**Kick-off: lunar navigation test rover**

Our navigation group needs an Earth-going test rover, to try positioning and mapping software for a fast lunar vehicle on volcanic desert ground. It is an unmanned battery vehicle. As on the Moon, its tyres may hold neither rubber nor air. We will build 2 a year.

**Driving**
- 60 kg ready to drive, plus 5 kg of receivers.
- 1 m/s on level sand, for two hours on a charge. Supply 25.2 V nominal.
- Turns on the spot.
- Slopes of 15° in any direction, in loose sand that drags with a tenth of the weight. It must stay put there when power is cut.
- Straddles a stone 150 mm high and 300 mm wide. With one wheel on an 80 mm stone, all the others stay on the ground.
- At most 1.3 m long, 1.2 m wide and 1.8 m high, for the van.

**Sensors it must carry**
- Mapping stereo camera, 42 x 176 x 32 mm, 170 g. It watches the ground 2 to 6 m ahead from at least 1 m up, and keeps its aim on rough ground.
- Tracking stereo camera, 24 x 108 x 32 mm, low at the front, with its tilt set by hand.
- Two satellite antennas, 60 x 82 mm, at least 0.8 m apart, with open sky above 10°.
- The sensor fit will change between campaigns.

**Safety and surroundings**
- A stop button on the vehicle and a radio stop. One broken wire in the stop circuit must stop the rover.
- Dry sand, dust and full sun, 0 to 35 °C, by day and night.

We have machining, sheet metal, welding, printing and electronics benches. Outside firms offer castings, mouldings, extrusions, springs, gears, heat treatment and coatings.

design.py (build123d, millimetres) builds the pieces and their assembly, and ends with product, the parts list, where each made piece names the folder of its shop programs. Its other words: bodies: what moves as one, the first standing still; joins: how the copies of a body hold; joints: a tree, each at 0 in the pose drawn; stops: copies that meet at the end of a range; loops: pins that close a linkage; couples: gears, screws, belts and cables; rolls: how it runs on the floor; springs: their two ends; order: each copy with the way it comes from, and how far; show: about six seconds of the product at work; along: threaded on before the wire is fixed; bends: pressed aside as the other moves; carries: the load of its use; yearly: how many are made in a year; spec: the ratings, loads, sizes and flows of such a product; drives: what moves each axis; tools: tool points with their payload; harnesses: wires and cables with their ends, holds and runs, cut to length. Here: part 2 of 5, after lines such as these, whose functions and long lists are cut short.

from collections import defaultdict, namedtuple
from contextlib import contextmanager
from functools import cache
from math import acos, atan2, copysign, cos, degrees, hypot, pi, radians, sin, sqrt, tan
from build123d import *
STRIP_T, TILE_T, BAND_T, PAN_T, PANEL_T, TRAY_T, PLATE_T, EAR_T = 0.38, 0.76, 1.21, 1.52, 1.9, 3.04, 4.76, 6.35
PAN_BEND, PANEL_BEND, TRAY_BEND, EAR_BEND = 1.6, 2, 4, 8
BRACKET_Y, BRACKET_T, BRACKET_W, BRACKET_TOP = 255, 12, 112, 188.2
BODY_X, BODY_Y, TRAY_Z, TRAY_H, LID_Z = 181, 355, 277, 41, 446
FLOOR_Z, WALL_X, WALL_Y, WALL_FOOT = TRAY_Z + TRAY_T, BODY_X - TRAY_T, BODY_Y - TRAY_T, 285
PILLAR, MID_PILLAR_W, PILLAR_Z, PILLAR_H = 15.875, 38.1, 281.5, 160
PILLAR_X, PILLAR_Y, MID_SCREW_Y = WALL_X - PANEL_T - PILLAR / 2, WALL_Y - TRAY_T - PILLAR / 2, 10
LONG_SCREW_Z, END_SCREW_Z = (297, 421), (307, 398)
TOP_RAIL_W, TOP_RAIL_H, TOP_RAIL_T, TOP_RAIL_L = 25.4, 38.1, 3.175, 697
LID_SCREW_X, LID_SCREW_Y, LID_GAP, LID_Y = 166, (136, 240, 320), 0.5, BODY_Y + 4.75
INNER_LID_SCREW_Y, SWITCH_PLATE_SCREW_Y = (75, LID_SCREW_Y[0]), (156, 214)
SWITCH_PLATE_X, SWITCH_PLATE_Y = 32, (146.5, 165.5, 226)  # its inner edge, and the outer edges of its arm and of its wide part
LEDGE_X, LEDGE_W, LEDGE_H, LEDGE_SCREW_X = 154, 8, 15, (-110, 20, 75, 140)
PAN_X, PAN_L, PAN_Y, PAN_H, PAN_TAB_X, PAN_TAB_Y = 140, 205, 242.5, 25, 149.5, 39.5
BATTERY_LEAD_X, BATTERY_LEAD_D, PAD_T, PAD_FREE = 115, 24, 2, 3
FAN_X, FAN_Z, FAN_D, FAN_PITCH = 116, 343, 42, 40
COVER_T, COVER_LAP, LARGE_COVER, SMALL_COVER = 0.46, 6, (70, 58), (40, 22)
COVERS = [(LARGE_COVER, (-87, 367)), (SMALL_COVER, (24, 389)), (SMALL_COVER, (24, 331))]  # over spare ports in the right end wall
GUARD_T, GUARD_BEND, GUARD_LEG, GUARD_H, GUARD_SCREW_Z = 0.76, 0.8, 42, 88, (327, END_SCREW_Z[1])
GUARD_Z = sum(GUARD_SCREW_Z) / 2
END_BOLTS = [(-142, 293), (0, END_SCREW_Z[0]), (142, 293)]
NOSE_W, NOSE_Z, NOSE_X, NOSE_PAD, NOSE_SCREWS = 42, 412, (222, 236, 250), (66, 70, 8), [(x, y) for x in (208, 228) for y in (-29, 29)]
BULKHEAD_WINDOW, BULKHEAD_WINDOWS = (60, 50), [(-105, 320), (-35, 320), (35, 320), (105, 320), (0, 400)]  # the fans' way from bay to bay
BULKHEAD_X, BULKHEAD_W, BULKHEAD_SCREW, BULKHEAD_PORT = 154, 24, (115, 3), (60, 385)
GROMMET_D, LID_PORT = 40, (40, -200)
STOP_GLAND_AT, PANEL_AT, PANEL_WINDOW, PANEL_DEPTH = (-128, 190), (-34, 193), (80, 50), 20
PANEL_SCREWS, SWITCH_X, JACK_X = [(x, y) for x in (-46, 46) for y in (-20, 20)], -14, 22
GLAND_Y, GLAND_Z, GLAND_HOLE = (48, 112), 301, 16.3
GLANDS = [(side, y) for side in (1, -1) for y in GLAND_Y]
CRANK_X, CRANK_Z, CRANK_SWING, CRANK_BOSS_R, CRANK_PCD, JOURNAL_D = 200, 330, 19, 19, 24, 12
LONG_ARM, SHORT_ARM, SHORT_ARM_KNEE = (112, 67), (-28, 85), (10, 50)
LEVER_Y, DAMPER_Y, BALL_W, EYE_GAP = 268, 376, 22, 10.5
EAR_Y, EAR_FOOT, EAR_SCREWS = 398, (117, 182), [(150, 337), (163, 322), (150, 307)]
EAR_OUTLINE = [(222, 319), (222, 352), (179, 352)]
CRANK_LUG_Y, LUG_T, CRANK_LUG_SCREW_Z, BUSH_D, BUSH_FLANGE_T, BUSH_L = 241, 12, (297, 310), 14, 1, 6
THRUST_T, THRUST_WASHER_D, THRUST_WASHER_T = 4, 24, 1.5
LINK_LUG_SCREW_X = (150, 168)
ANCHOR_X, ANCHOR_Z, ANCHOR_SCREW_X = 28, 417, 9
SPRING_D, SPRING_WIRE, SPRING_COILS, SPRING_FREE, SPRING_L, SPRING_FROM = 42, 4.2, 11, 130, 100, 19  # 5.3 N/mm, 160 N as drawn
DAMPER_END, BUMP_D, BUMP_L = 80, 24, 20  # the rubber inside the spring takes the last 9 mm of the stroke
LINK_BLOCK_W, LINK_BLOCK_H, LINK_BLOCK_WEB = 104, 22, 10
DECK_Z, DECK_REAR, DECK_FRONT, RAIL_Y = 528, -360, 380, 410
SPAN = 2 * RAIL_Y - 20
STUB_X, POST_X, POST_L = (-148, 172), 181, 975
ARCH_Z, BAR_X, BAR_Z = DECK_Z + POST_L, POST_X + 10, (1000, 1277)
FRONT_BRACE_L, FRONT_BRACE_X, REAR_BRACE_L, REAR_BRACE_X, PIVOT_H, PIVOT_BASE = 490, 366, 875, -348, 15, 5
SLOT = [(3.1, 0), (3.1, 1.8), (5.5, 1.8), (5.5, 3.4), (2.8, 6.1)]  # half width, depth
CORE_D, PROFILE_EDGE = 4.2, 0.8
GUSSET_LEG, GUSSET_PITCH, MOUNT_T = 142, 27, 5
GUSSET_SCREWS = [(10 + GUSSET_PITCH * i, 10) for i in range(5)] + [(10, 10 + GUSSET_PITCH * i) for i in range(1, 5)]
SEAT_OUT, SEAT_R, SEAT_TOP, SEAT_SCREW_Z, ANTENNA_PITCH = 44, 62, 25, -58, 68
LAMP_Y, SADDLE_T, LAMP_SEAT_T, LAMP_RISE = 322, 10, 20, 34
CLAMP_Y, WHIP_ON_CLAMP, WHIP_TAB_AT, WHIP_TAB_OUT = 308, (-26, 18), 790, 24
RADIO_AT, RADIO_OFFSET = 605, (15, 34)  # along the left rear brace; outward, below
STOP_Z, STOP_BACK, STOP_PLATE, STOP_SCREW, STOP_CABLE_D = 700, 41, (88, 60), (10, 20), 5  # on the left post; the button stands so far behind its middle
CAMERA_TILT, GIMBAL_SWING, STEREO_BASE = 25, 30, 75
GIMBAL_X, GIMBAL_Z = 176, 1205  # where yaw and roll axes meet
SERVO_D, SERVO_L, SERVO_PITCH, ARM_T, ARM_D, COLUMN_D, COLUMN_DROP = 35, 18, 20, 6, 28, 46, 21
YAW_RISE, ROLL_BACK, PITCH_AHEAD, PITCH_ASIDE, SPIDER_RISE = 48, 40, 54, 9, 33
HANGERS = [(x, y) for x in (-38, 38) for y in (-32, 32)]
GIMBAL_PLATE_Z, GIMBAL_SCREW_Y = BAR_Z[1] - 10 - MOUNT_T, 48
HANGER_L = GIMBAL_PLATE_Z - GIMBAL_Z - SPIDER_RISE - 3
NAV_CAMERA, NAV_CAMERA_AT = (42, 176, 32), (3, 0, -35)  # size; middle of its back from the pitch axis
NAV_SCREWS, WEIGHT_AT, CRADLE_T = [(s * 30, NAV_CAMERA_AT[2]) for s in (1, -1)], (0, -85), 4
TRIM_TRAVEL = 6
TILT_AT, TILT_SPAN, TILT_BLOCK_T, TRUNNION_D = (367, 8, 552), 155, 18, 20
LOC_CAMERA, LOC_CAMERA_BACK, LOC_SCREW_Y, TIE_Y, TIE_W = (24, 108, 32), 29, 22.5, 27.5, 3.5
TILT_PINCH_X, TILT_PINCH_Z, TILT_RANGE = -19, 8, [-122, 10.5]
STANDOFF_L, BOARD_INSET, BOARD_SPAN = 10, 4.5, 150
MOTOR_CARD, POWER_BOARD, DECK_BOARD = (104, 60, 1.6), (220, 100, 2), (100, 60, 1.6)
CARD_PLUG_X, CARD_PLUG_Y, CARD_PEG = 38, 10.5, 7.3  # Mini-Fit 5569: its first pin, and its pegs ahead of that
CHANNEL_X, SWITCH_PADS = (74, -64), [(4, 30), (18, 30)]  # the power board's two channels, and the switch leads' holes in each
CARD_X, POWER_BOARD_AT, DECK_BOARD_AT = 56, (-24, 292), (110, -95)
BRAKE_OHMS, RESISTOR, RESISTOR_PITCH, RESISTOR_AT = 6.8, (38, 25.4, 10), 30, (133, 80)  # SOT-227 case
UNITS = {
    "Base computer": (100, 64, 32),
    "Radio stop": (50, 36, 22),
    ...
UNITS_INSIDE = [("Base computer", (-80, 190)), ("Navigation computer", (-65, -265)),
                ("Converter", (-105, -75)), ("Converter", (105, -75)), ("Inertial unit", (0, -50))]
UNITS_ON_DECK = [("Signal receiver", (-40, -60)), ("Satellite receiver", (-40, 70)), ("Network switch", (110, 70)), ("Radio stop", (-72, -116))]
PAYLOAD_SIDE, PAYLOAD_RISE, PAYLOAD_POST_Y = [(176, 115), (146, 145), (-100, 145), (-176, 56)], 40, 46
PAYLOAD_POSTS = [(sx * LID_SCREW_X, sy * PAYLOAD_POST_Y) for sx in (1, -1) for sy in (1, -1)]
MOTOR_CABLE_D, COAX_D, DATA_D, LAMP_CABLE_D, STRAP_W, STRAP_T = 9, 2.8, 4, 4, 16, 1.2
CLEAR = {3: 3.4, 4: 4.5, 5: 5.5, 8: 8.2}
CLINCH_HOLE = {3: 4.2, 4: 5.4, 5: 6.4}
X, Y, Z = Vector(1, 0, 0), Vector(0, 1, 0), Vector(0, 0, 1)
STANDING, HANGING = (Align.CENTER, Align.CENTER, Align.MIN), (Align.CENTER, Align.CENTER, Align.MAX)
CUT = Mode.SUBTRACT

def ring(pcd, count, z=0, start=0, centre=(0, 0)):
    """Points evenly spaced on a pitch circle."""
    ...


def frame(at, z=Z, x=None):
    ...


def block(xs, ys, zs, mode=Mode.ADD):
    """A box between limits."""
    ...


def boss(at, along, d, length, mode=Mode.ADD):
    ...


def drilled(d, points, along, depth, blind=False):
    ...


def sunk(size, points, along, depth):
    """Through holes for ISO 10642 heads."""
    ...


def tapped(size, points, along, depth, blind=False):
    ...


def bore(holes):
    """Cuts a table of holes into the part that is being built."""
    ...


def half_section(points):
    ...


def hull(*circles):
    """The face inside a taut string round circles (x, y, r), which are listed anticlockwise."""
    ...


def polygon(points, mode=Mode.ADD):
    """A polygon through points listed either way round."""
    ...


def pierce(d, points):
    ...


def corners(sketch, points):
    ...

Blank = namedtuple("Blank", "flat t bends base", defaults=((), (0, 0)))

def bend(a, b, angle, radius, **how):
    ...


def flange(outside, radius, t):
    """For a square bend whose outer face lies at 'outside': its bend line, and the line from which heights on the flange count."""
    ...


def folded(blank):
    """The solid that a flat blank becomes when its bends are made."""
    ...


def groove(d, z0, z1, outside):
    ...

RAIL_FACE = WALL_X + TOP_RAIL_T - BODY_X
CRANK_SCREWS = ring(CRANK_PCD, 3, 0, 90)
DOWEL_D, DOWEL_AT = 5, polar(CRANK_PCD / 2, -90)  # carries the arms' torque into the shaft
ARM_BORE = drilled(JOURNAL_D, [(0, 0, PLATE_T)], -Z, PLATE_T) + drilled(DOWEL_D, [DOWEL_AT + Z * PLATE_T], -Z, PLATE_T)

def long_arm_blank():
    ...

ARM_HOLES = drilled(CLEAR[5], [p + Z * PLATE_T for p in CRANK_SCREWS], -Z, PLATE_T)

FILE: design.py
def make_long_arm():
    with BuildPart() as arm:
        extrude(long_arm_blank().flat, PLATE_T)
        bore(ARM_BORE + ARM_HOLES)
    return arm.part


def short_arm_blank():
    knee, tip = Vector(SHORT_ARM_KNEE), Vector(SHORT_ARM)
    with BuildSketch() as flat:
        add(hull((0, 0, CRANK_BOSS_R), (*SHORT_ARM_KNEE, 12)))
        add(hull((*SHORT_ARM_KNEE, 12), (*SHORT_ARM, 9)))
        for middle, way, length in ((knee * 0.68, knee, 18), (knee + (tip - knee) * 0.4, tip - knee, 32)):
            with Locations(middle):
                SlotOverall(length, 8, rotation=degrees(atan2(way.Y, way.X)), mode=CUT)
    return Blank(flat.sketch, PLATE_T)


SHORT_ARM_EYE = drilled(8, [(*SHORT_ARM, PLATE_T)], -Z, PLATE_T)


def make_short_arm():
    with BuildPart() as arm:
        extrude(short_arm_blank().flat, PLATE_T)
        bore(ARM_BORE + ARM_HOLES + SHORT_ARM_EYE)
    return arm.part


def spacer_outline(length, d=34):
    return [(JOURNAL_D + 0.1, 0, 0.3), (d, 0, 0.3), (d, length, 0.3), (JOURNAL_D + 0.1, length, 0.3)]


LONG_ARM_SPACER, SHORT_ARM_SPACER = spacer_outline(BALL_W), spacer_outline(EYE_GAP)
# The thrust ring's neck stands between the screw heads, and its flange runs on the bronze.
THRUST_RING = [(JOURNAL_D + 0.1, 0, 0.3), (20, 0), (20, 1), (14.3, 1), (14.3, THRUST_T, 0.3), (JOURNAL_D + 0.1, THRUST_T, 0.3)]
LONG_ARM_SPACER_HOLES, SHORT_ARM_SPACER_HOLES = (drilled(CLEAR[5], CRANK_SCREWS + [DOWEL_AT], Z, length) for length in (BALL_W, EYE_GAP))


def make_long_arm_spacer():
    with BuildPart() as spacer:
        revolve(half_section(LONG_ARM_SPACER))
        bore(LONG_ARM_SPACER_HOLES)
    return spacer.part


def make_short_arm_spacer():
    with BuildPart() as spacer:
        revolve(half_section(SHORT_ARM_SPACER))
        bore(SHORT_ARM_SPACER_HOLES)
    return spacer.part


def make_thrust_ring():
    with BuildPart() as spacer:
        revolve(half_section(THRUST_RING))
    return spacer.part


# Along the crank shaft, z is the distance from the rover's middle plane.
SHAFT_IN, SHAFT_OUT = LEVER_Y + BALL_W / 2 + PLATE_T, DAMPER_Y - EYE_GAP / 2 - PLATE_T
SHAFT_ENDS = (CRANK_LUG_Y - LUG_T / 2 + 3, EAR_Y + 1)
CRANK_SHAFT = [(0, SHAFT_ENDS[0]), (JOURNAL_D - 0.04, SHAFT_ENDS[0], 0.5), (JOURNAL_D - 0.04, SHAFT_IN), (34, SHAFT_IN, 0.3), (34, SHAFT_OUT, 0.3),
               (JOURNAL_D - 0.04, SHAFT_OUT), (JOURNAL_D - 0.04, SHAFT_ENDS[1], 0.5), (0, SHAFT_ENDS[1])]
SHAFT_FLANGE_T = 9
SHAFT_WAIST = (16, SHAFT_IN + SHAFT_FLANGE_T, SHAFT_OUT - SHAFT_FLANGE_T)
SHAFT_HOLES = (tapped(5, [p + Z * SHAFT_IN for p in CRANK_SCREWS], Z, SHAFT_FLANGE_T)
               + tapped(5, [p + Z * SHAFT_OUT for p in CRANK_SCREWS], -Z, SHAFT_FLANGE_T))
SHAFT_DOWELS = drilled(DOWEL_D, [DOWEL_AT + Z * SHAFT_IN], Z, SHAFT_FLANGE_T) + drilled(DOWEL_D, [DOWEL_AT + Z * SHAFT_OUT], -Z, SHAFT_FLANGE_T)


def make_crank_shaft():
    with BuildPart() as shaft:
        revolve(half_section(CRANK_SHAFT))
        revolve(groove(*SHAFT_WAIST, 40), mode=CUT)
        bore(SHAFT_HOLES + SHAFT_DOWELS)
    return shaft.part


def make_bush():
    with BuildPart() as bush:
        revolve(half_section([(JOURNAL_D + 0.02, -BUSH_L), (BUSH_D + 0.05, -BUSH_L, 0.3), (BUSH_D + 0.05, 0), (20, 0),
                              (20, BUSH_FLANGE_T), (JOURNAL_D + 0.02, BUSH_FLANGE_T, 0.3)]))
    return bush.part


def make_thrust_washer():
    with BuildPart() as washer:
        revolve(groove(JOURNAL_D + 0.1, 0, THRUST_WASHER_T, THRUST_WASHER_D))
    return washer.part


CRANK_LUG_FOOT_HOLES = tapped(5, [(BODY_X - CRANK_X, z - CRANK_Z, LUG_T / 2) for z in CRANK_LUG_SCREW_Z], X, 9, blind=True)


def make_crank_lug():
    foot = BODY_X - CRANK_X
    with BuildPart() as lug:
        with BuildSketch():
            add(hull((0, 0, 14), (foot + 1, -4, 1), (foot + 1, -41, 1), (-6, -38, 4)))
            Circle(BUSH_D / 2, mode=CUT)
        extrude(amount=LUG_T)
        bore(CRANK_LUG_FOOT_HOLES)
    return lug.part


def ear_blank(hand):
    """Flat x is the rover's x times hand, flat y its z; the foot folds under the tray, and its slots set the crank's end float."""
    line, depths = (-v for v in flange(EAR_T - TRAY_Z, EAR_BEND, EAR_T))
    root, (near, far) = TRAY_Z + EAR_BEND + 1, EAR_FOOT
    foot = [(near, depths - 50), (PAN_X + 3, depths - 50), (PAN_X + 3, depths - 102), (far, depths - 102)]
    with BuildSketch() as flat:
        polygon([(hand * x, y) for x, y in [(far, root), *EAR_OUTLINE, (near, root), *foot]])
        fillet(corners(flat, [(hand * x, y) for x, y in EAR_OUTLINE + foot]), 4)
        with Locations(*[(hand * x, depths - EAR_Y + y) for x, y in EAR_SCREWS]):
            SlotCenterToCenter(2, CLEAR[5], rotation=90, mode=CUT)
    return Blank(flat.sketch, EAR_T, [bend((hand * near, line), (hand * far, line), 90, EAR_BEND, die=40)], (hand * far, CRANK_Z))


def ear_bore(hand):
    return drilled(BUSH_D, [(hand * CRANK_X, CRANK_Z, 0)], Z, EAR_T)


def pivot_ear(hand):
    with BuildPart() as ear:
        add(folded(ear_blank(hand)))
        bore(ear_bore(hand))
    return ear.part


def make_pivot_ear_a():
    return pivot_ear(1)


def make_pivot_ear_b():
    return pivot_ear(-1)


# The anchor's y runs outward from the end wall.
ANCHOR_H, ANCHOR_SLOT, ANCHOR_FACE = 30, DAMPER_Y - WALL_Y, DAMPER_Y - WALL_Y + 10
ANCHOR_PINS = drilled(8, [(x, ANCHOR_FACE, ANCHOR_H / 2) for x in (-ANCHOR_X, ANCHOR_X)], -Y, 20.2, blind=True)
ANCHOR_HOLES = (tapped(6, [(x, 0, ANCHOR_H / 2) for x in (-ANCHOR_X, ANCHOR_X)], Y, ANCHOR_FACE - 20.2)
                + tapped(5, [(x, 0, ANCHOR_H / 2) for x in (-ANCHOR_SCREW_X, ANCHOR_SCREW_X)], Y, 10, blind=True))


def make_damper_anchor():
    with BuildPart() as anchor:
        with BuildSketch():
            RectangleRounded(2 * ANCHOR_X + 22, ANCHOR_FACE, 1, align=(Align.CENTER, Align.MIN))
            with Locations((ANCHOR_X + 7, ANCHOR_SLOT), (-ANCHOR_X - 7, ANCHOR_SLOT)):
                SlotOverall(44, EYE_GAP, mode=CUT)
        extrude(amount=ANCHOR_H)
        bore(ANCHOR_PINS)
        bore(ANCHOR_HOLES)
    return anchor.part


def damper_length(crank_angle=0):
    eye = Vector(CRANK_X, CRANK_Z) + Vector(SHORT_ARM).rotate(Axis.Z, crank_angle)
    return (eye - Vector(ANCHOR_X, ANCHOR_Z)).length


DAMPER_STROKE = [damper_length(a) - damper_length() for a in (CRANK_SWING, -CRANK_SWING)]
PISTON, PRELOAD_LOCK = (41, 47), Vector(SPRING_D / 2, 0, -2.25)


def damper_eye(z, toward):
    with Locations((0, 0, z)):
        Cylinder(9, EYE_GAP - 0.3, rotation=(90, 0, 0))
    boss((0, 0, z + 6 * toward), Z * toward, 9, 16)
    boss((0, -EYE_GAP, z), Y, 8.02, 2 * EYE_GAP, CUT)


def make_damper_body():
    """Along z from its eye. Its end meets the bump rubber; the piston bottoms only when that is squeezed by nearly half."""
    low, high = PISTON[0] + DAMPER_STROKE[0], PISTON[1] + DAMPER_STROKE[1]
    with BuildPart() as body:
        revolve(half_section([(0, 13), (24, 13, 1), (24, DAMPER_END, 1), (8.1, DAMPER_END), (8.1, high), (19.1, high), (19.1, low), (0, low)]))
        damper_eye(0, 1)
    return body.part


def make_damper_rod():
    seat = SPRING_FROM + SPRING_L
    with BuildPart() as rod:
        revolve(half_section([(0, PISTON[0]), (19, PISTON[0]), (19, PISTON[1]), (8, PISTON[1]), (8, seat - 3), (33, seat - 3), (33, seat),
                              (SPRING_D, seat), (SPRING_D, seat + 2), (14, seat + 7), (0, seat + 7)]))
        damper_eye(damper_length(), -1)
    return rod.part


def make_bump_rubber():
    with BuildPart() as rubber:
        revolve(half_section([(8, 0), (BUMP_D - 2, 0, 1), (BUMP_D, BUMP_L, 1), (8, BUMP_L)]))
    return rubber.part


def make_preload_ring():
    with BuildPart() as nut:
        revolve(half_section([(24, -4.5), (SPRING_D, -4.5, 0.5), (SPRING_D, 0), (33, 0), (33, 3), (24, 3)]))
        bore(drilled(3, [PRELOAD_LOCK], -X, 10))
    return nut.part


def make_coil_spring():
    with BuildPart() as spring:
        Cylinder(SPRING_D / 2, SPRING_L, align=STANDING)
        Cylinder(SPRING_D / 2 - SPRING_WIRE, SPRING_L, align=STANDING, mode=CUT)
    return spring.part


# ---------------------------------------------------------------- body

def four(x, y):
    return [(sx * x, sy * y) for sx in (1, -1) for sy in (1, -1)]


def board_holes(size, at=(0, 0)):
    """One in each corner, and two more in the middle of a long board."""
    along, across = size[0] / 2 - BOARD_INSET, size[1] / 2 - BOARD_INSET
    return [(at[0] + x, at[1] + y) for x, y in four(along, across) + [(0, across), (0, -across)] * (size[0] > BOARD_SPAN)]


def unit_holes(name, at=(0, 0)):
    return [(at[0] + s * (UNITS[name][0] / 2 + 6), at[1]) for s in (1, -1)]


CARDS = [(side * CARD_X, y) for side, y in GLANDS]
TRAY_STANDOFFS = [p for at in CARDS for p in board_holes(MOTOR_CARD, at)] + board_holes(POWER_BOARD, POWER_BOARD_AT)
PAN_SCREWS = [(x, s * PAN_Y + y) for s in (1, -1) for x, y in four(PAN_TAB_X, PAN_TAB_Y)]
RESISTORS = [(sx * RESISTOR_AT[0], RESISTOR_AT[1]) for sx in (1, -1)]
RESISTOR_SCREWS = [(x + s * RESISTOR_PITCH / 2, y) for x, y in RESISTORS for s in (1, -1)]
BULKHEAD_SCREWS = [(s * BULKHEAD_SCREW[0], BULKHEAD_SCREW[1]) for s in (1, -1)]
TRAY_HOLES = (tapped(3, [(*p, 0) for p in BULKHEAD_SCREWS + [p for unit in UNITS_INSIDE for p in unit_holes(*unit)]], Z, TRAY_T)
              + drilled(CLEAR[5], [(*p, 0) for x in LINK_LUG_SCREW_X for p in four(x, BRACKET_Y + LUG_T / 2)], Z, TRAY_T))
END_WALL_LOW = END_BOLTS + [(x, END_SCREW_Z[0]) for x in (-PILLAR_X, PILLAR_X)]
LONG_WALL_LOW = [(MID_SCREW_Y, LONG_SCREW_Z[0]), (PILLAR_Y, LONG_SCREW_Z[0])] + [(CRANK_LUG_Y, z) for z in CRANK_LUG_SCREW_Z]


def tray_blank():
    (line_x, up_x), (line_y, up_y) = flange(BODY_X, TRAY_BEND, TRAY_T), flange(BODY_Y, TRAY_BEND, TRAY_T)
    flat_x, flat_y = WALL_X - TRAY_BEND, WALL_Y - TRAY_BEND
    with BuildSketch() as flat:
        RectangleRounded(2 * (up_x + TRAY_H), 2 * flat_y, 1)
        RectangleRounded(2 * flat_x, 2 * (up_y + TRAY_H), 1)
        pierce(CLEAR[5], [p for y, z in LONG_WALL_LOW for p in four(up_x + z - TRAY_Z, y)])
        pierce(CLEAR[5], [(x, s * (up_y + z - TRAY_Z)) for x, z in END_WALL_LOW for s in (1, -1)])
        pierce(CLINCH_HOLE[5], [p for at in EAR_SCREWS for p in four(*at)])
        pierce(CLINCH_HOLE[4], PAN_SCREWS + RESISTOR_SCREWS)
        pierce(CLINCH_HOLE[3], TRAY_STANDOFFS)
        pierce(GLAND_HOLE, [(side * (up_x + GLAND_Z - TRAY_Z), y) for side, y in GLANDS])
        pierce(BATTERY_LEAD_D, [(BATTERY_LEAD_X, PAN_Y), (BATTERY_LEAD_X, -PAN_Y)])
    bends = [bend((-flat_x, s * line_y), (flat_x, s * line_y), 90, TRAY_BEND, die=22) for s in (1, -1)]
    bends += [bend((s * line_x, -flat_y), (s * line_x, flat_y), 90, TRAY_BEND, die=22) for s in (1, -1)]
    return Blank(flat.sketch, TRAY_T, bends)


def make_tray():
    with BuildPart() as tray:
        add(folded(tray_blank()))
        bore(TRAY_HOLES)
    return tray.part


def battery_pan_blank():
    (line_x, up_x), (line_y, up_y) = flange(PAN_X, PAN_BEND, PAN_T), flange(PAN_L / 2, PAN_BEND, PAN_T)
    tab_line, out = flange(up_x + PAN_H, PAN_BEND, PAN_T)
    screw, flat_x, flat_y = out + PAN_TAB_X - PAN_X + PAN_T, PAN_X - PAN_BEND - PAN_T, PAN_L / 2 - PAN_BEND - PAN_T
    with BuildSketch() as flat:
        Rectangle(2 * (up_x + PAN_H - 4), 2 * flat_y)
        Rectangle(2 * flat_x, 2 * (up_y + PAN_H - 0.5))
        with Locations((0, PAN_TAB_Y), (0, -PAN_TAB_Y)):
            RectangleRounded(2 * (screw + 7), 20, 3)
        pierce(CLEAR[4], four(screw, PAN_TAB_Y) + [(0, s * (up_y + PAN_H / 2)) for s in (1, -1)])
    bends = [bend((x, y - 10), (x, y + 10), -90, PAN_BEND, die=10) for x, y in four(tab_line, PAN_TAB_Y)]
    bends += [bend((s * line_x, -flat_y), (s * line_x, flat_y), 90, PAN_BEND, die=10) for s in (1, -1)]
    bends += [bend((-flat_x, s * line_y), (flat_x, s * line_y), 90, PAN_BEND, die=10) for s in (1, -1)]
    return Blank(flat.sketch, PAN_T, bends)


def make_battery_pan():
    with BuildPart() as pan:
        add(folded(battery_pan_blank()))
    return pan.part


BATTERY = (2 * (PAN_X - PAN_T) - 2, PAN_L - 2 * PAN_T - 2, PAN_H - PAN_T - PAD_T)


def battery_pad_blank():
    with BuildSketch() as flat:
        RectangleRounded(BATTERY[0] - 4, BATTERY[1] - 4, 5)
        pierce(BATTERY_LEAD_D, [(BATTERY_LEAD_X, 0)])
    return Blank(flat.sketch, PAD_FREE)


def make_battery_pad():
    """Drawn free; squeezed by a third, it holds the battery in its pan and seals the hole for its leads"""
    with BuildPart() as pad:
        extrude(battery_pad_blank().flat, PAD_FREE)
    return pad.part


CORNER_PILLAR_HOLES = (tapped(5, [(PILLAR / 2, 0, z - PILLAR_Z) for z in LONG_SCREW_Z], -X, PILLAR)
                       + tapped(5, [(0, PILLAR / 2, z - PILLAR_Z) for z in (END_SCREW_Z[0], *GUARD_SCREW_Z)], -Y, PILLAR))
MIDDLE_PILLAR_HOLES = tapped(5, [(PILLAR / 2, s * MID_SCREW_Y, z - PILLAR_Z) for s in (1, -1) for z in LONG_SCREW_Z], -X, PILLAR)


def make_corner_pillar():
    with BuildPart() as pillar:
        Box(PILLAR, PILLAR, PILLAR_H, align=STANDING)
        bore(CORNER_PILLAR_HOLES)
    return pillar.part


def make_middle_pillar():
    with BuildPart() as pillar:
        Box(PILLAR, MID_PILLAR_W, PILLAR_H, align=STANDING)
        bore(MIDDLE_PILLAR_HOLES)
    return pillar.part


def bay_wall_blank():
    """Flat x is the distance from the rover's middle plane, flat y the height."""
    top = LID_Z - TOP_RAIL_T - 0.5
    with BuildSketch() as flat:
        polygon([(0.25, WALL_FOOT), (WALL_Y - GUARD_BEND, WALL_FOOT), (WALL_Y - GUARD_BEND, top), (0.25, top)])
        fillet(flat.vertices(), 1)
        pierce(CLEAR[5], LONG_WALL_LOW + [(y, LONG_SCREW_Z[1]) for y in (MID_SCREW_Y, PILLAR_Y)])
        pierce(GLAND_HOLE + 0.7, [(y, GLAND_Z) for y in GLAND_Y])
    return Blank(flat.sketch, PANEL_T)


def make_bay_wall():
    with BuildPart() as wall:
        extrude(bay_wall_blank().flat, PANEL_T)
    return wall.part


def end_wall_blank(hand):
    """Flat x is the rover's x times hand, flat y its z; the top folds outward as a shelf for the deck."""
    line, out = flange(LID_Z, TRAY_BEND, TRAY_T)
    half, (rear, front) = WALL_X - PANEL_T - 0.3, STUB_X
    reach = lambda y: out + y - WALL_Y + TRAY_T
    shelf = [(half, 360), (front + 20, 392), (front + 20, RAIL_Y + 10), (front - 22, RAIL_Y + 10), (front - 34, 398),
             (rear + 34, 398), (rear + 22, RAIL_Y + 10), (rear - 20, RAIL_Y + 10), (rear - 20, 392), (-half, 360)]
    with BuildSketch() as flat:
        polygon([(-hand * half, WALL_FOOT), (hand * half, WALL_FOOT)] + [(hand * x, reach(y)) for x, y in shelf])
        fillet([v for v in flat.vertices() if v.Y > reach(370)], 2)
        pierce(CLEAR[5], [(x, z) for x in (-PILLAR_X, PILLAR_X) for z in GUARD_SCREW_Z] + END_WALL_LOW)
        pierce(CLEAR[5], [(x, ANCHOR_Z) for x in (-ANCHOR_SCREW_X, ANCHOR_SCREW_X)])
        pierce(CLEAR[5], [(hand * (x + core), reach(RAIL_Y)) for x in STUB_X for core in (-10, 10)])
        pierce(FAN_D, [(hand * FAN_X, FAN_Z)])
        for (w, h), at in COVERS * (hand > 0):
            with Locations(at):
                RectangleRounded(w - 2 * COVER_LAP, h - 2 * COVER_LAP, 3, mode=CUT)
    return Blank(flat.sketch, TRAY_T, [bend((-half, line), (half, line), 90, TRAY_BEND, die=22)], (0, FAN_Z))


def fan_holes(hand):
    return sunk(3, [(hand * FAN_X + x, FAN_Z + y, TRAY_T) for x, y in four(FAN_PITCH / 2, FAN_PITCH / 2)], -Z, TRAY_T)


def end_wall(hand):
    with BuildPart() as wall:
        add(folded(end_wall_blank(hand)))
        bore(fan_holes(hand))
    return wall.part


def make_right_end_wall():
    return end_wall(1)


def make_left_end_wall():
    return end_wall(-1)


def cover_blank(size):
    with BuildSketch() as flat:
        RectangleRounded(*size, 1)
    return Blank(flat.sketch, COVER_T)


def make_large_cover():
    with BuildPart() as cover:
        extrude(cover_blank(LARGE_COVER).flat, COVER_T)
    return cover.part


def make_small_cover():
    with BuildPart() as cover:
        extrude(cover_blank(SMALL_COVER).flat, COVER_T)
    return cover.part


def corner_guard_blank():
    """Flat x is the rover's x; the far leg folds round the corner onto the bay wall."""
    line, around = flange(WALL_X + GUARD_T, GUARD_BEND, GUARD_T)
    with BuildSketch() as flat:
        polygon([(x, s * GUARD_H / 2) for s in (1, -1) for x in (WALL_X - GUARD_LEG, around + GUARD_LEG)[::s]])
        fillet(flat.vertices(), 1)
        pierce(CLEAR[5], [(PILLAR_X, z - GUARD_Z) for z in GUARD_SCREW_Z])
    return Blank(flat.sketch, GUARD_T, [bend((line, -GUARD_H / 2), (line, GUARD_H / 2), 90, GUARD_BEND, die=5)], (PILLAR_X, 0))


def make_corner_guard():
    with BuildPart() as guard:
        add(folded(corner_guard_blank()))
    return guard.part


NOSE_BACK = BODY_X + RAIL_FACE + LINK_BLOCK_WEB


def nose_bracket_blank():
    """Flat x is the rover's y, flat y its z: two cheeks fold forward from the web, and their tops outward."""
    line, ahead = flange(NOSE_W / 2, PAN_BEND, PAN_T)
    top_line, out = flange(LID_Z, PAN_BEND, PAN_T)
    reach, aside = lambda x: ahead + x - NOSE_BACK, lambda y: out + y - NOSE_W / 2 + PAN_T
    root, tab, shoulder = reach(NOSE_X[0]), reach(NOSE_BACK + 8), LID_Z - PAN_T - PAN_BEND - 1
    side = [(root, NOSE_Z), (reach(NOSE_X[1]), shoulder), (reach(NOSE_X[1]), aside(NOSE_PAD[1] / 2)), (tab, aside(NOSE_PAD[1] / 2)), (tab, shoulder)]
    with BuildSketch() as flat:
        polygon(side + [(-x, y) for x, y in side[::-1]])
        pierce(CLEAR[5], [(s * MID_SCREW_Y, LONG_SCREW_Z[1]) for s in (1, -1)])
        pierce(CLINCH_HOLE[3], [(copysign(reach(x), y), aside(abs(y))) for x, y in NOSE_SCREWS])
    bends = [bend((s * tab, top_line), (s * reach(NOSE_X[1]), top_line), -90, PAN_BEND, die=10) for s in (1, -1)]
    bends += [bend((s * line, NOSE_Z), (s * line, shoulder), 90, PAN_BEND, die=10, punch="gooseneck", throat="parent") for s in (1, -1)]
    return Blank(flat.sketch, PAN_T, bends, (0, LONG_SCREW_Z[1]))


def make_nose_bracket():
    with BuildPart() as nose:
        add(folded(nose_bracket_blank()))
    return nose.part


def make_nose_pad():
    length, width, height = NOSE_PAD
    with BuildPart() as pad:
        block((NOSE_X[2] - length, NOSE_X[2]), (-width / 2, width / 2), (0, height))
        fillet(pad.edges().filter_by(Axis.Z), 2)
        bore(drilled(CLEAR[3], NOSE_SCREWS, Z, height) + drilled(6.5, [(*p, height) for p in NOSE_SCREWS], -Z, height / 2))
    return pad.part


# The top rail's heel is its origin: x runs inward along the lid's seat, y down the wall.
TOP_RAIL_NUTS = [s * y for s in (1, -1) for y in (PAYLOAD_POST_Y, INNER_LID_SCREW_Y[0], *SWITCH_PLATE_SCREW_Y, *LID_SCREW_Y)]
TOP_RAIL_HOLES = (drilled(CLEAR[5], [(0, LID_Z - LONG_SCREW_Z[1], s * y) for s in (1, -1) for y in (MID_SCREW_Y, PILLAR_Y)], X, TOP_RAIL_T)
                  + drilled(CLINCH_HOLE[4], [(WALL_X + TOP_RAIL_T - LID_SCREW_X, 0, y) for y in TOP_RAIL_NUTS], Y, TOP_RAIL_T))


def make_top_rail():
    with BuildPart() as rail:
        with BuildSketch():
            Rectangle(TOP_RAIL_W, TOP_RAIL_T, align=Align.MIN)
            Rectangle(TOP_RAIL_T, TOP_RAIL_H, align=Align.MIN)
        extrude(amount=TOP_RAIL_L / 2, both=True)
        bore(TOP_RAIL_HOLES)
    return rail.part


def on_rails(front, rear=None):
    return [(LID_SCREW_X, y) for y in front] + [(-LID_SCREW_X, y) for y in rear or front]


LID_SCREWS = {"Right lid": on_rails([-y for y in LID_SCREW_Y]), "Inner lid": on_rails(INNER_LID_SCREW_Y),
              "Switch plate": on_rails(SWITCH_PLATE_SCREW_Y[:1], SWITCH_PLATE_SCREW_Y),
              "Outer lid": on_rails((SWITCH_PLATE_SCREW_Y[1], LID_SCREW_Y[2]), LID_SCREW_Y[1:])}
LEDGE_SCREWS = [(x, SWITCH_PLATE_SCREW_Y[0]) for x in LEDGE_SCREW_X]
LEDGE_NUTS = LEDGE_SCREWS + [(PANEL_AT[0] + x, PANEL_AT[1] + y) for x, y in PANEL_SCREWS]


def middle_lid_blank(name, edge):
    """From the middle seam to an edge, notched round the payload plate's posts."""
    with BuildSketch() as flat:
        with Locations((0, (edge + copysign(LID_GAP / 2, edge)) / 2)):
            RectangleRounded(2 * BODY_X, abs(edge) - LID_GAP / 2, 2)
        with Locations((BODY_X, 0), (-BODY_X, 0)):
            RectangleRounded(2 * (BODY_X - LID_SCREW_X + 6), 2 * (PAYLOAD_POST_Y + 6), 3, mode=CUT)
        pierce(CLEAR[4], LID_SCREWS[name])
        if edge < 0:
            pierce(GROMMET_D, [LID_PORT])
    return Blank(flat.sketch, PANEL_T)


def right_lid_blank():
    return middle_lid_blank("Right lid", -LID_Y)


def inner_lid_blank():
    return middle_lid_blank("Inner lid", SWITCH_PLATE_Y[0] - LID_GAP)


def make_right_lid():
    with BuildPart() as lid:
        extrude(right_lid_blank().flat, PANEL_T)
    return lid.part


def make_inner_lid():
    """Over the motor cards. It carries no wire, and draws out sideways between the stop button's cable and the payload plate."""
    with BuildPart() as lid:
        extrude(inner_lid_blank().flat, PANEL_T)
    return lid.part


def stepped_seam(half, beyond):
    """The switch plate's outer edge from rear to front, moved so far outward."""
    _, arm, wide = SWITCH_PLATE_Y
    return [(-half, wide + beyond), (SWITCH_PLATE_X + beyond, wide + beyond), (SWITCH_PLATE_X + beyond, arm + beyond), (half, arm + beyond)]


def outer_lid_blank():
    with BuildSketch() as flat:
        polygon(stepped_seam(BODY_X, LID_GAP) + [(BODY_X, LID_Y), (-BODY_X, LID_Y)])
        fillet(flat.vertices(), 2)
        pierce(CLEAR[4], LID_SCREWS["Outer lid"])
    return Blank(flat.sketch, PANEL_T)


def make_outer_lid():
    """Over all the fuses. It carries no wire, and lifts straight off."""
    with BuildPart() as lid:
        extrude(outer_lid_blank().flat, PANEL_T)
    return lid.part


def switch_cut_outs():
    pierce(GLAND_HOLE, [STOP_GLAND_AT])
    with Locations(PANEL_AT):
        RectangleRounded(PANEL_WINDOW[0] + 0.6, PANEL_WINDOW[1] + 0.6, 4, mode=CUT)

def switch_plate_blank():
    with BuildSketch() as flat:
        polygon(stepped_seam(BODY_X, 0) + [(x, SWITCH_PLATE_Y[0]) for x in (BODY_X, -BODY_X)])
        fillet(flat.vertices(), 2)
        switch_cut_outs()
        pierce(CLEAR[4], LID_SCREWS["Switch plate"])
        pierce(CLEAR[3], LEDGE_NUTS)
    return Blank(flat.sketch, PANEL_T)


def make_switch_plate():
    """Stays on the top rails with all that is wired, while the lids on both sides of it come off."""
    with BuildPart() as carrier:
        extrude(switch_plate_blank().flat, PANEL_T)
    return carrier.part


def lid_ledge_blank():
    line, depths = (-v for v in flange(LEDGE_W + PAN_BEND + PAN_T - SWITCH_PLATE_Y[0], PAN_BEND, PAN_T))
    with BuildSketch() as flat:
        polygon(stepped_seam(LEDGE_X, LEDGE_W) + [(x, depths - LEDGE_H) for x in (LEDGE_X, -LEDGE_X)])
        fillet(flat.vertices(), 2)
        switch_cut_outs()
        pierce(CLINCH_HOLE[3], LEDGE_NUTS)
    return Blank(flat.sketch, PAN_T, [bend((-LEDGE_X, line), (LEDGE_X, line), -90, PAN_BEND, die=10)], (0, SWITCH_PLATE_Y[0]))


def make_lid_ledge():
    """Stiffens the switch plate, and bears the edges of both lids under their seams"""
    with BuildPart() as ledge:
        add(folded(lid_ledge_blank()))
    return ledge.part


def bulkhead_blank():
    line, out = flange((LID_Z - FLOOR_Z) / 2, PANEL_BEND, PANEL_T)
    with BuildSketch() as flat:
        RectangleRounded(2 * BULKHEAD_X, 2 * (out + BULKHEAD_W), 2)
        pierce(GROMMET_D, [(s * BULKHEAD_PORT[0], BULKHEAD_PORT[1] - (LID_Z + FLOOR_Z) / 2) for s in (1, -1)])
        with Locations(*[(x, z - (LID_Z + FLOOR_Z) / 2) for x, z in BULKHEAD_WINDOWS]):
            RectangleRounded(*BULKHEAD_WINDOW, 10, mode=CUT)
        pierce(CLEAR[3], [(x, -out - BULKHEAD_W / 2 - y) for x, y in BULKHEAD_SCREWS])
    return Blank(flat.sketch, PANEL_T, [bend((-BULKHEAD_X, s * line), (BULKHEAD_X, s * line), 90, PANEL_BEND, die=16) for s in (1, -1)])


def make_bulkhead():
    with BuildPart() as bulkhead:
        add(folded(bulkhead_blank()))
    return bulkhead.part


def make_switch_panel():
    """A well in the switch plate for the main switch and the charging socket."""
    with BuildPart() as panel:
        with BuildSketch():
            RectangleRounded(PANEL_WINDOW[0] + 24, PANEL_WINDOW[1] + 10, 4)
        extrude(amount=3)
        with BuildSketch():
            RectangleRounded(*PANEL_WINDOW, 4)
        extrude(amount=-PANEL_DEPTH - 3)
        with BuildSketch(Plane.XY.offset(-PANEL_DEPTH)):
            RectangleRounded(PANEL_WINDOW[0] - 5, PANEL_WINDOW[1] - 5, 2)
        extrude(amount=PANEL_DEPTH + 3, mode=CUT)
        bore(drilled(CLEAR[3], [(*p, 3) for p in PANEL_SCREWS], -Z, 3)
             + drilled(22.3, [(SWITCH_X, 0, -PANEL_DEPTH)], -Z, 3) + drilled(GLAND_HOLE, [(JACK_X, 0, -PANEL_DEPTH)], -Z, 3))
    return panel.part


PAYLOAD_PLATE_HOLES = tapped(3, [(*p, TRAY_T) for unit in UNITS_ON_DECK for p in unit_holes(*unit)], -Z, TRAY_T)


def payload_plate_blank():
    with BuildSketch() as flat:
        polygon(PAYLOAD_SIDE + [(x, -y) for x, y in PAYLOAD_SIDE[::-1]])
        fillet(flat.vertices(), 6)
        pierce(CLEAR[4], PAYLOAD_POSTS)
        for name, at in UNITS_ON_DECK[:3]:
            with Locations(at):
                RectangleRounded(UNITS[name][0] - 20, UNITS[name][1] - 20, 10, mode=CUT)  # lightens it under the unit
        pierce(CLINCH_HOLE[3], board_holes(DECK_BOARD, DECK_BOARD_AT))
    return Blank(flat.sketch, TRAY_T)


def make_payload_plate():
    with BuildPart() as plate:
        extrude(payload_plate_blank().flat, TRAY_T)
        bore(PAYLOAD_PLATE_HOLES)
    return plate.part


def bare_board(size, holes=()):
    with BuildPart() as board:
        with BuildSketch():
            Rectangle(*size[:2])
            pierce(3.2, board_holes(size))
        extrude(amount=size[2])
        if holes:
            bore(holes)
    return board.part


def make_motor_card():
    return bare_board(MOTOR_CARD, drilled(3, [(CARD_PLUG_X + CARD_PEG, s * CARD_PLUG_Y) for s in (1, -1)], Z, MOTOR_CARD[2]))


def make_power_board():
    return bare_board(POWER_BOARD, drilled(3.5, [(middle + x, y) for middle in CHANNEL_X for x, y in SWITCH_PADS], Z, POWER_BOARD[2]))


def make_deck_board():
    return bare_board(DECK_BOARD)


# ---------------------------------------------------------------- deck and arch

def profile_cores(cells):
    return [(20 * i - 10 * (cells - 1), 0) for i in range(cells)]


def profile_outline(cells):
    """The section of a slotted profile, 20 x cells wide and 20 high."""
    half, points = 10 * cells, []
    for turn, along, out, slots in ((0, half, 10, [x for x, _ in profile_cores(cells)]), (90, 10, half, [0])):
        notch = [(-w, d) for w, d in SLOT] + SLOT[::-1]
        side = [(PROFILE_EDGE - along, 0), *[(x + w, d) for x in slots for w, d in notch], (along - PROFILE_EDGE, 0)]
        points += [(out - d, u) if turn else (u, d - out) for u, d in side]
    return points + [(-x, -y) for x, y in points]


PROFILE_HOLLOW = [(2.7, -8.2), (2.7, -6.2), (6.1, -2.8), (6.1, 2.8), (2.7, 6.2), (2.7, 8.2)]
PROFILE_HOLLOW += [(-x, -y) for x, y in PROFILE_HOLLOW]


def profile(cells, length, holes=()):
    with BuildPart() as bar:
        with BuildSketch():
            polygon(profile_outline(cells))
            pierce(CORE_D, profile_cores(cells))
            if cells == 2:
                polygon(PROFILE_HOLLOW, CUT)
        extrude(amount=length)
        for hole in holes:
            bore([hole])
    return bar.part


def end_threads(cells, *ends):
    return [hole for z in ends for hole in tapped(5, [(*p, z) for p in profile_cores(cells)], -Z if z else Z, 14)]


SIDE_RAIL_L, STUB_L = DECK_FRONT - DECK_REAR, DECK_Z - 40 - LID_Z
SIDE_RAIL_HOLES = drilled(4, [(x, 10, 10) for x in (-10, 10)], -Y, 15)  # a key reaches the rear rail's screws, whose heads lie in the slots


def make_side_rail():
    return profile(2, SIDE_RAIL_L, SIDE_RAIL_HOLES)


def make_cross_rail():
    return profile(2, SPAN)


def make_rear_rail():
    return profile(2, SPAN, end_threads(2, 0, SPAN))


def make_stub():
    return profile(2, STUB_L, end_threads(2, 0))


def make_post():
    return profile(2, POST_L)


def make_crossbar():
    return profile(1, SPAN)


def make_front_brace():
    return profile(1, FRONT_BRACE_L, end_threads(1, 0, FRONT_BRACE_L))


def make_rear_brace():
    return profile(1, REAR_BRACE_L, end_threads(1, 0, REAR_BRACE_L))


def make_gusset():
    with BuildPart() as gusset:
        with BuildSketch() as plan:
            polygon([(0, 0), (GUSSET_LEG, 0), (GUSSET_LEG, 3), (3, GUSSET_LEG), (0, GUSSET_LEG)])
            fillet(corners(plan, [(0, 0)]), 3)
            pierce(CLEAR[5], GUSSET_SCREWS)
        extrude(amount=MOUNT_T)
    return gusset.part


def make_antenna_seat():
    """Flares from the post's outer face to a platform; the origin is the top of that face, and y runs outward."""
    def octagon(z, half, y0, y1, cut):
        side = [(half - cut, y0), (half, y0 + cut), (half, y1 - cut), (half - cut, y1)]
        return Face(Wire.make_polygon([(x, y, z) for x, y in side + [(-x, y) for x, y in side[::-1]]]))

    platform = (SEAT_R, SEAT_OUT - SEAT_R + 6, SEAT_OUT + SEAT_R - 8, 32)
    with BuildPart() as seat:
        loft([octagon(-50, 20, -2, 7, 1), octagon(-16, 32, -8, 44, 10), octagon(SEAT_TOP - 14, *platform), octagon(SEAT_TOP, *platform)], ruled=True)
        block((-20, 20), (0, 7), (SEAT_SCREW_Z - 11, -50))
        block((-SEAT_R, SEAT_R), (-SEAT_R, 0), (-60, 0.4), CUT)
        bore(drilled(CLEAR[5], [(x, 7, SEAT_SCREW_Z) for x in (-10, 10)], -Y, 7) + drilled(6, [(0, SEAT_OUT, -22)], -Y, 16)
             + drilled(5, [(0, SEAT_OUT + s * ANTENNA_PITCH / 2, SEAT_TOP) for s in (1, -1)], -Z, 8))
    return seat.part


SADDLE_SCREWS = [(y, z) for y in (-14, 14) for z in (-10, -30)]


def make_lamp_saddle():
    """Sits over the front rail; the origin is the middle of the rail's top."""
    with BuildPart() as saddle:
        block((-15, 10 + MOUNT_T), (-25, 25), (-42, SADDLE_T))
        chamfer(saddle.edges().filter_by(Axis.Y), 1.5)
        block((-10.4, 10), (-25, 25), (-42, 0), CUT)
        bore(drilled(CLEAR[5], [(10 + MOUNT_T, *p) for p in SADDLE_SCREWS], -X, MOUNT_T) + drilled(CLEAR[5], [(0, 0, SADDLE_T)], -Z, SADDLE_T))
    return saddle.part


def make_stop_plate():
    """On the left post's outer face, about whose middle it is built; it holds the stop button behind the post, where its contacts have room."""
    with BuildPart() as mount:
        with BuildSketch():
            with Locations((20 - STOP_PLATE[0] / 2, 0)):
                RectangleRounded(*STOP_PLATE, 6)
            pierce(22.3, [(-STOP_BACK, 0)])  # IEC 60947-5-1 panel hole
            pierce(CLEAR[5], four(*STOP_SCREW))
        extrude(amount=MOUNT_T)
    return mount.part


LAMP_SEAT_SCREW_Y = 28


def make_lamp_seat():
    with BuildPart() as seat:
        with BuildSketch():
            with Locations((-8, 0)):
                RectangleRounded(44, 74, 3)
            pierce(CLEAR[5], [(0, -LAMP_SEAT_SCREW_Y), (0, LAMP_SEAT_SCREW_Y)])
        extrude(amount=MOUNT_T)
        with BuildSketch():
            RectangleRounded(28, 38, 3)
        extrude(amount=LAMP_SEAT_T)
        bore(drilled(CLEAR[5], [(0, 0, LAMP_SEAT_T)], -Z, LAMP_SEAT_T))
    return seat.part


SMA_HOLE, WHIP_SHELF_T = 6.6, 6  # SMA bulkhead, 1/4-36


def make_aerial_clamp():
    """Hooks over the crossbar, about whose axis it is built, with a shelf behind for a whip."""
    with BuildPart() as clamp:
        block((-15, 10 + MOUNT_T), (-28, 28), (-16, 19))
        chamfer(clamp.edges().filter_by(Axis.Y).group_by(Axis.X)[-1], 1.5)
        block((-42, -15), (-28, 28), (19 - WHIP_SHELF_T, 19))
        block((-10.4, 10), (-28, 28), (-16, 10), CUT)
        bore(drilled(CLEAR[5], [(10 + MOUNT_T, 0, 0)], -X, MOUNT_T) + drilled(SMA_HOLE, [(*WHIP_ON_CLAMP, 19)], -Z, WHIP_SHELF_T))
    return clamp.part


def make_aerial_tab():
    """An angle on the right rear brace's outer face; y runs toward the brace."""
    with BuildPart() as tab:
        block((-10, 10), (-MOUNT_T, 0), (-10, 14))
        block((-10, 10), (-WHIP_TAB_OUT - 9, 0), (14 - WHIP_SHELF_T, 14))
        fillet(tab.edges().filter_by(Axis.Z).group_by(Axis.Y)[0], 6)
        bore(drilled(CLEAR[5], [(0, -MOUNT_T, 0)], Y, MOUNT_T) + drilled(SMA_HOLE, [(0, -WHIP_TAB_OUT, 14)], -Z, WHIP_SHELF_T))
    return tab.part


RADIO, RADIO_SCREW_Z = (46, 27), (-11.5, 11.5)


def make_radio_collar():
    """Built about the brace's axis z: x runs to its underside, y outward."""
    aside, below = RADIO_OFFSET
    with BuildPart() as collar:
        with BuildSketch():
            with Locations((below, aside)):
                RectangleRounded(RADIO[1] + 8, RADIO[0] + 8, 14)
            polygon([(-10, -10), (-10, -10 - MOUNT_T), (14, -10 - MOUNT_T), (below, aside - RADIO[0] / 2 - 3), (below, 10), (10.3, 10), (10.3, -10)])
            with Locations((below - 0.2, aside)):
                RectangleRounded(RADIO[1] + 0.4, RADIO[0] + 0.6, 10, mode=CUT)
        extrude(amount=20, both=True)
        bore(drilled(CLEAR[5], [(0, -10 - MOUNT_T, z) for z in RADIO_SCREW_Z], Y, MOUNT_T) + drilled(CLEAR[4], [(below + RADIO[1] / 2 + 4, aside, 0)], -X, 4))
    return collar.part


# ---------------------------------------------------------------- gimbal and lower camera mount

def make_gimbal_plate():
    with BuildPart() as plate:
        with BuildSketch():
            polygon([(-45, 0), (-45, 38), (2, 38), (2, 62), (72, 62), (84, 50), (84, 0)])
            mirror(about=Plane.XZ)
            pierce(CLEAR[3], HANGERS)
            pierce(10, [(0, 0)])
            pierce(CLEAR[5], [(BAR_X - GIMBAL_X, s * GIMBAL_SCREW_Y) for s in (1, -1)])
        extrude(amount=MOUNT_T)
    return plate.part


def servo_holes(at, along, across, depth):
    """Two screws and the cable way of a gimbal motor's face."""
    return drilled(CLEAR[3], [Vector(at) + across * s * SERVO_PITCH / 2 for s in (1, -1)], along, depth) + drilled(8, [at], along, depth)


def make_gimbal_spider():
    """Hangs on the four dampers and cups the yaw motor; this and both arms are built about the meeting of yaw and roll axes."""
    with BuildPart() as spider:
        with BuildSketch(Plane.XY.offset(SPIDER_RISE)):
            for x, y in HANGERS:
                add(hull((0, 0, 12), (x, y, 8)))
            pierce(CLEAR[3], HANGERS)
        extrude(amount=3)
        boss((0, 0, SPIDER_RISE), Z, COLUMN_D, YAW_RISE + 3 - SPIDER_RISE)
        fillet(spider.edges().group_by(Axis.Z)[-1], 2)
        boss((0, 0, SPIDER_RISE), Z, SERVO_D + 3, YAW_RISE - SPIDER_RISE, CUT)
        bore(servo_holes((0, 0, YAW_RISE), Z, Y, 3))
    return spider.part


def make_yaw_arm():
    """A hollow column that the roll arm passes through, with a bracket behind it for the roll motor."""
    top, back = YAW_RISE - SERVO_L, -ROLL_BACK - ARM_T
    with BuildPart() as arm:
        with BuildSketch(Plane.XZ) as side:
            polygon([(0, top), (back, top), (back, 0), (-ROLL_BACK, 0), (-ROLL_BACK, top - ARM_T), (0, top - ARM_T)])
            fillet(corners(side, [(back, top)]), 9)
            fillet(corners(side, [(-ROLL_BACK, top - ARM_T)]), 3)
        extrude(amount=12, both=True)
        boss((back, 0, 0), X, ARM_D, ARM_T)
        boss((0, 0, top), -Z, COLUMN_D, top + COLUMN_DROP)
        boss((0, 0, top - ARM_T), -Z, COLUMN_D - ARM_T, top + COLUMN_DROP, CUT)
        boss((-ROLL_BACK, 0, 0), X, SERVO_D + 2, ROLL_BACK + COLUMN_D, CUT)
        with BuildSketch(Plane.XZ):  # room for the camera's swing
            polygon([(-4, -COLUMN_DROP), (COLUMN_D / 2, -COLUMN_DROP), (COLUMN_D / 2, 0)])
        extrude(amount=COLUMN_D, both=True, mode=CUT)
        bore(servo_holes((0, 0, top), -Z, Y, ARM_T) + servo_holes((back, 0, 0), X, Y, ARM_T) + drilled(9, [(0, 0, 12)], -Y, COLUMN_D))
    return arm.part


def make_roll_arm():
    face, out = SERVO_L - ROLL_BACK, PITCH_ASIDE + ARM_T
    with BuildPart() as arm:
        with BuildSketch() as plan:
            polygon([(face, 0), (face, out), (PITCH_AHEAD, out), (PITCH_AHEAD, PITCH_ASIDE), (face + ARM_T, PITCH_ASIDE), (face + ARM_T, 0)])
            fillet(corners(plan, [(face + ARM_T, PITCH_ASIDE)]), 4)
        extrude(amount=8, both=True)
        boss((face, 0, 0), X, ARM_D, ARM_T)
        boss((PITCH_AHEAD, PITCH_ASIDE, 0), Y, ARM_D, ARM_T)
        bore(servo_holes((face, 0, 0), X, Z, ARM_T) + servo_holes((PITCH_AHEAD, PITCH_ASIDE, 0), Y, X, ARM_T)[:2])
    return arm.part


def make_camera_cradle():
    """Built about the pitch axis, with x along the camera's view: a cheek on the motor, a back for the camera, a tail for the counterweight."""
    back, cheek = NAV_CAMERA_AT[0] - CRADLE_T, PITCH_ASIDE - SERVO_L
    top = NAV_CAMERA_AT[2] + NAV_CAMERA[2] / 2
    with BuildPart() as cradle:
        with BuildSketch(Plane.XZ.offset(-cheek)):
            add(hull((0, 0, 15), (back, top - NAV_CAMERA[2] + 6, 3)))
            with Locations((back + CRADLE_T, top)):
                Rectangle(NAV_CAMERA[0], NAV_CAMERA[2], align=(Align.MIN, Align.MAX), mode=CUT)
            with Locations([(0, s * SERVO_PITCH / 2) for s in (1, -1)]):
                SlotCenterToCenter(TRIM_TRAVEL, CLEAR[3], mode=CUT)
        extrude(amount=ARM_T)
        with BuildSketch(Plane.YZ.offset(back)):
            with Locations(NAV_CAMERA_AT[1:]):
                RectangleRounded(80, NAV_CAMERA[2], 4)
            add(hull((*NAV_CAMERA_AT[1:], 6), (WEIGHT_AT[0], WEIGHT_AT[1] - TRIM_TRAVEL / 2, 6)))
            with Locations(NAV_SCREWS):
                SlotCenterToCenter(TRIM_TRAVEL, CLEAR[4], mode=CUT)
            with Locations(WEIGHT_AT):
                SlotCenterToCenter(TRIM_TRAVEL, CLEAR[4], rotation=90, mode=CUT)
        extrude(amount=CRADLE_T)
    return cradle.part


COUNTERWEIGHT_D, COUNTERWEIGHT_L = 22, 22
COUNTERWEIGHT = [(0, 0), (COUNTERWEIGHT_D, 0, 2), (COUNTERWEIGHT_D, COUNTERWEIGHT_L, 2), (0, COUNTERWEIGHT_L)]
COUNTERWEIGHT_HOLES = tapped(4, [(0, 0, 0)], Z, 8, blind=True)


def make_counterweight():
    with BuildPart() as weight:
        revolve(half_section(COUNTERWEIGHT))
        bore(COUNTERWEIGHT_HOLES)
    return weight.part


def make_tilt_block():
    """A slit bearing block on the front rail, built about the tilt axis."""
    seat, face = DECK_Z - TILT_AT[2], DECK_FRONT - TILT_AT[0]
    with BuildPart() as tilt:
        with BuildSketch(Plane.XZ):
            Circle(face + MOUNT_T)
            polygon([(face + MOUNT_T, 0), (0, TILT_PINCH_Z), (TILT_PINCH_X - 6, TILT_PINCH_Z), (TILT_PINCH_X - 6, -11), (-14, -11), (-9, seat),
                     (face, seat), (face, seat - 40), (face + MOUNT_T, seat - 40)])
            Circle(TRUNNION_D / 2, mode=CUT)
            Rectangle(30, 2.5, align=(Align.MAX, Align.CENTER), mode=CUT)
        extrude(amount=TILT_BLOCK_T / 2, both=True)
        bore(drilled(CLEAR[5], [(face, 0, seat - z) for z in (10, 30)], X, MOUNT_T) + drilled(8, [(TILT_PINCH_X, 0, TILT_PINCH_Z)], Z, 10))
        bore(drilled(CLEAR[4], [(TILT_PINCH_X, 0, TILT_PINCH_Z)], -Z, 19))
    return tilt.part


def make_tilt_cradle():
    """Built about the tilt axis, with x along the camera's view; the blade behind is the handle that sets it."""
    with BuildPart() as cradle:
        block((-13, LOC_CAMERA_BACK), (-38, 38), (-12, 17))
        chamfer(cradle.edges().filter_by(Axis.Y), 3)
        block((-66, 8), (-14, 40), (16, 24))
        Cylinder(TRUNNION_D / 2 + 1.5, TILT_SPAN - 0.6, rotation=(90, 0, 0))
        Cylinder(TRUNNION_D / 2 - 0.15, TILT_SPAN + 2 * TILT_BLOCK_T - 2, rotation=(90, 0, 0))
        with Locations(*[(LOC_CAMERA_BACK, s * TIE_Y, 0) for s in (1, -1)]):
            Box(2 * STRAP_T + 0.6, TIE_W + 0.6, 2 * LOC_CAMERA[2], mode=CUT)  # ways for the ties
        bore(drilled(CLEAR[4], [(LOC_CAMERA_BACK, s * LOC_SCREW_Y, 0) for s in (1, -1)], -X, 7))
        bore(drilled(8, [(LOC_CAMERA_BACK - 7, s * LOC_SCREW_Y, 0) for s in (1, -1)], -X, 40))
        bore([hole for s in (1, -1) for hole in drilled(5, [(0, s * (TILT_SPAN / 2 + TILT_BLOCK_T - 1), 0)], Y * -s, 8)])
    return cradle.part


# ---------------------------------------------------------------- bought units

SERVO_PORT = frame((-SERVO_D / 2, 0, 4), -X, Y)


def make_gimbal_stator():
    with BuildPart() as stator:
        revolve(half_section([(7, 0), (SERVO_D, 0, 0.5), (SERVO_D, 8), (12, 8), (12, 14), (7, 14)]))
        bore(drilled(3, ring(SERVO_PITCH, 2), Z, 6))
        socket("JST GH 4", SERVO_PORT)
    return stator.part


def make_gimbal_rotor():
    with BuildPart() as rotor:
        revolve(half_section([(12.1, 8.3), (SERVO_D, 8.3), (SERVO_D, SERVO_L, 0.8), (7, SERVO_L), (7, 14.05), (12.1, 14.05)]))
        bore(drilled(3, ring(SERVO_PITCH, 2, SERVO_L), -Z, 6))
    return rotor.part


def make_gimbal_damper():
    with BuildPart() as damper:
        revolve(half_section([(0, 0), (15, 0, 3), (15, 10, 3), (5.5, 10), (5.5, HANGER_L), (0, HANGER_L)]))
        bore(drilled(3, [(0, 0, 0)], Z, 6) + drilled(3, [(0, 0, HANGER_L)], -Z, 6))
    return damper.part


NAV_WINDOW = (NAV_CAMERA[1] - 6, NAV_CAMERA[2] - 5)
NAV_PORT, LOC_PORT = frame((26, 0, -NAV_CAMERA[2] / 2), -Z, Y), frame((15, 0, -LOC_CAMERA[2] / 2), -Z, X)


def make_mapping_camera():
    """The origin is the middle of its back."""
    with BuildPart() as camera:
        Box(*NAV_CAMERA, align=(Align.MIN, Align.CENTER, Align.CENTER))
        fillet(camera.edges().filter_by(Axis.X), 2)
        with Locations((NAV_CAMERA[0], 0, 0)):
            Box(6, *NAV_WINDOW, mode=CUT)
        bore(drilled(4, [(0, y - NAV_CAMERA_AT[1], z - NAV_CAMERA_AT[2]) for y, z in NAV_SCREWS], X, 7))
        socket("RJ45", NAV_PORT)
    return camera.part


def make_mapping_camera_front():
    with BuildPart() as glass:
        Box(3, *NAV_WINDOW, align=(Align.MAX, Align.CENTER, Align.CENTER))
        bore(drilled(18, [(0, y, 0) for y in (-64, -22, 64)], -X, 1.5))
    return glass.part


def make_tracking_camera():
    with BuildPart() as camera:
        with BuildSketch(Plane.YZ):
            RectangleRounded(*LOC_CAMERA[1:], 9)
        extrude(amount=LOC_CAMERA[0])
        chamfer(camera.edges().group_by(Axis.X)[-1], 2)
        for y, w, h in ((0, 40, 24), (-STEREO_BASE / 2, 16, 13), (STEREO_BASE / 2, 16, 13)):
            with Locations((LOC_CAMERA[0], y, 0)):
                Box(4, w, h, mode=CUT)
        bore(drilled(4, [(0, s * LOC_SCREW_Y, 0) for s in (1, -1)], X, 6))
        socket("USB-C", LOC_PORT)
    return camera.part


def camera_glass(w, h):
    with BuildPart() as glass:
        Box(1.5, w, h, align=(Align.MIN, Align.CENTER, Align.CENTER))
        boss((1.5, 0, 0), -X, 8, 0.5, CUT)
    return glass.part


def make_tracking_camera_front():
    return camera_glass(40, 24)


def make_tracking_camera_lens():
    return camera_glass(16, 13)


LAMP_FACE, LAMP_BACK, LAMP_LEAD_X = 30, -16, -9


def make_lamp():
    """A finned cube on a foot with an M5 thread; it shines along x."""
    with BuildPart() as lamp:
        block((LAMP_BACK, LAMP_FACE), (-26, 26), (LAMP_RISE - 24, LAMP_RISE + 24))
        fillet(lamp.edges().filter_by(Axis.X), 4)
        with Locations(*[(2, y, LAMP_RISE + z) for y in (-26, 26) for z in (-14, -7, 7, 14)], *[(2, y, LAMP_RISE + 24) for y in (-14, -7, 0, 7, 14)]):
            Box(36, 3, 3, mode=CUT)
        boss((0, 0, 0), Z, 20, LAMP_RISE - 24)
        for y, z in four(20, 18):
            boss((LAMP_FACE, y, LAMP_RISE + z), X, 5, 1.2)
        for side in (1, -1):
            boss((LAMP_LEAD_X, side * 26, LAMP_RISE), Y * side, 8, 3)  # cable entry
            boss((8, side * 26, LAMP_RISE), Y * side, 9, 1)
            bore(drilled(5, [(8, side * 27, LAMP_RISE)], Y * -side, 4))
        bore(drilled(30, [(LAMP_FACE, 0, LAMP_RISE)], -X, 3) + drilled(5, [(0, 0, 0)], Z, 9))
    return lamp.part


def make_lamp_lens():
    with BuildPart() as lens:
        revolve(half_section([(0, 0), (30, 0), (30, 4, 1), (0, 4)]))
    return lens.part
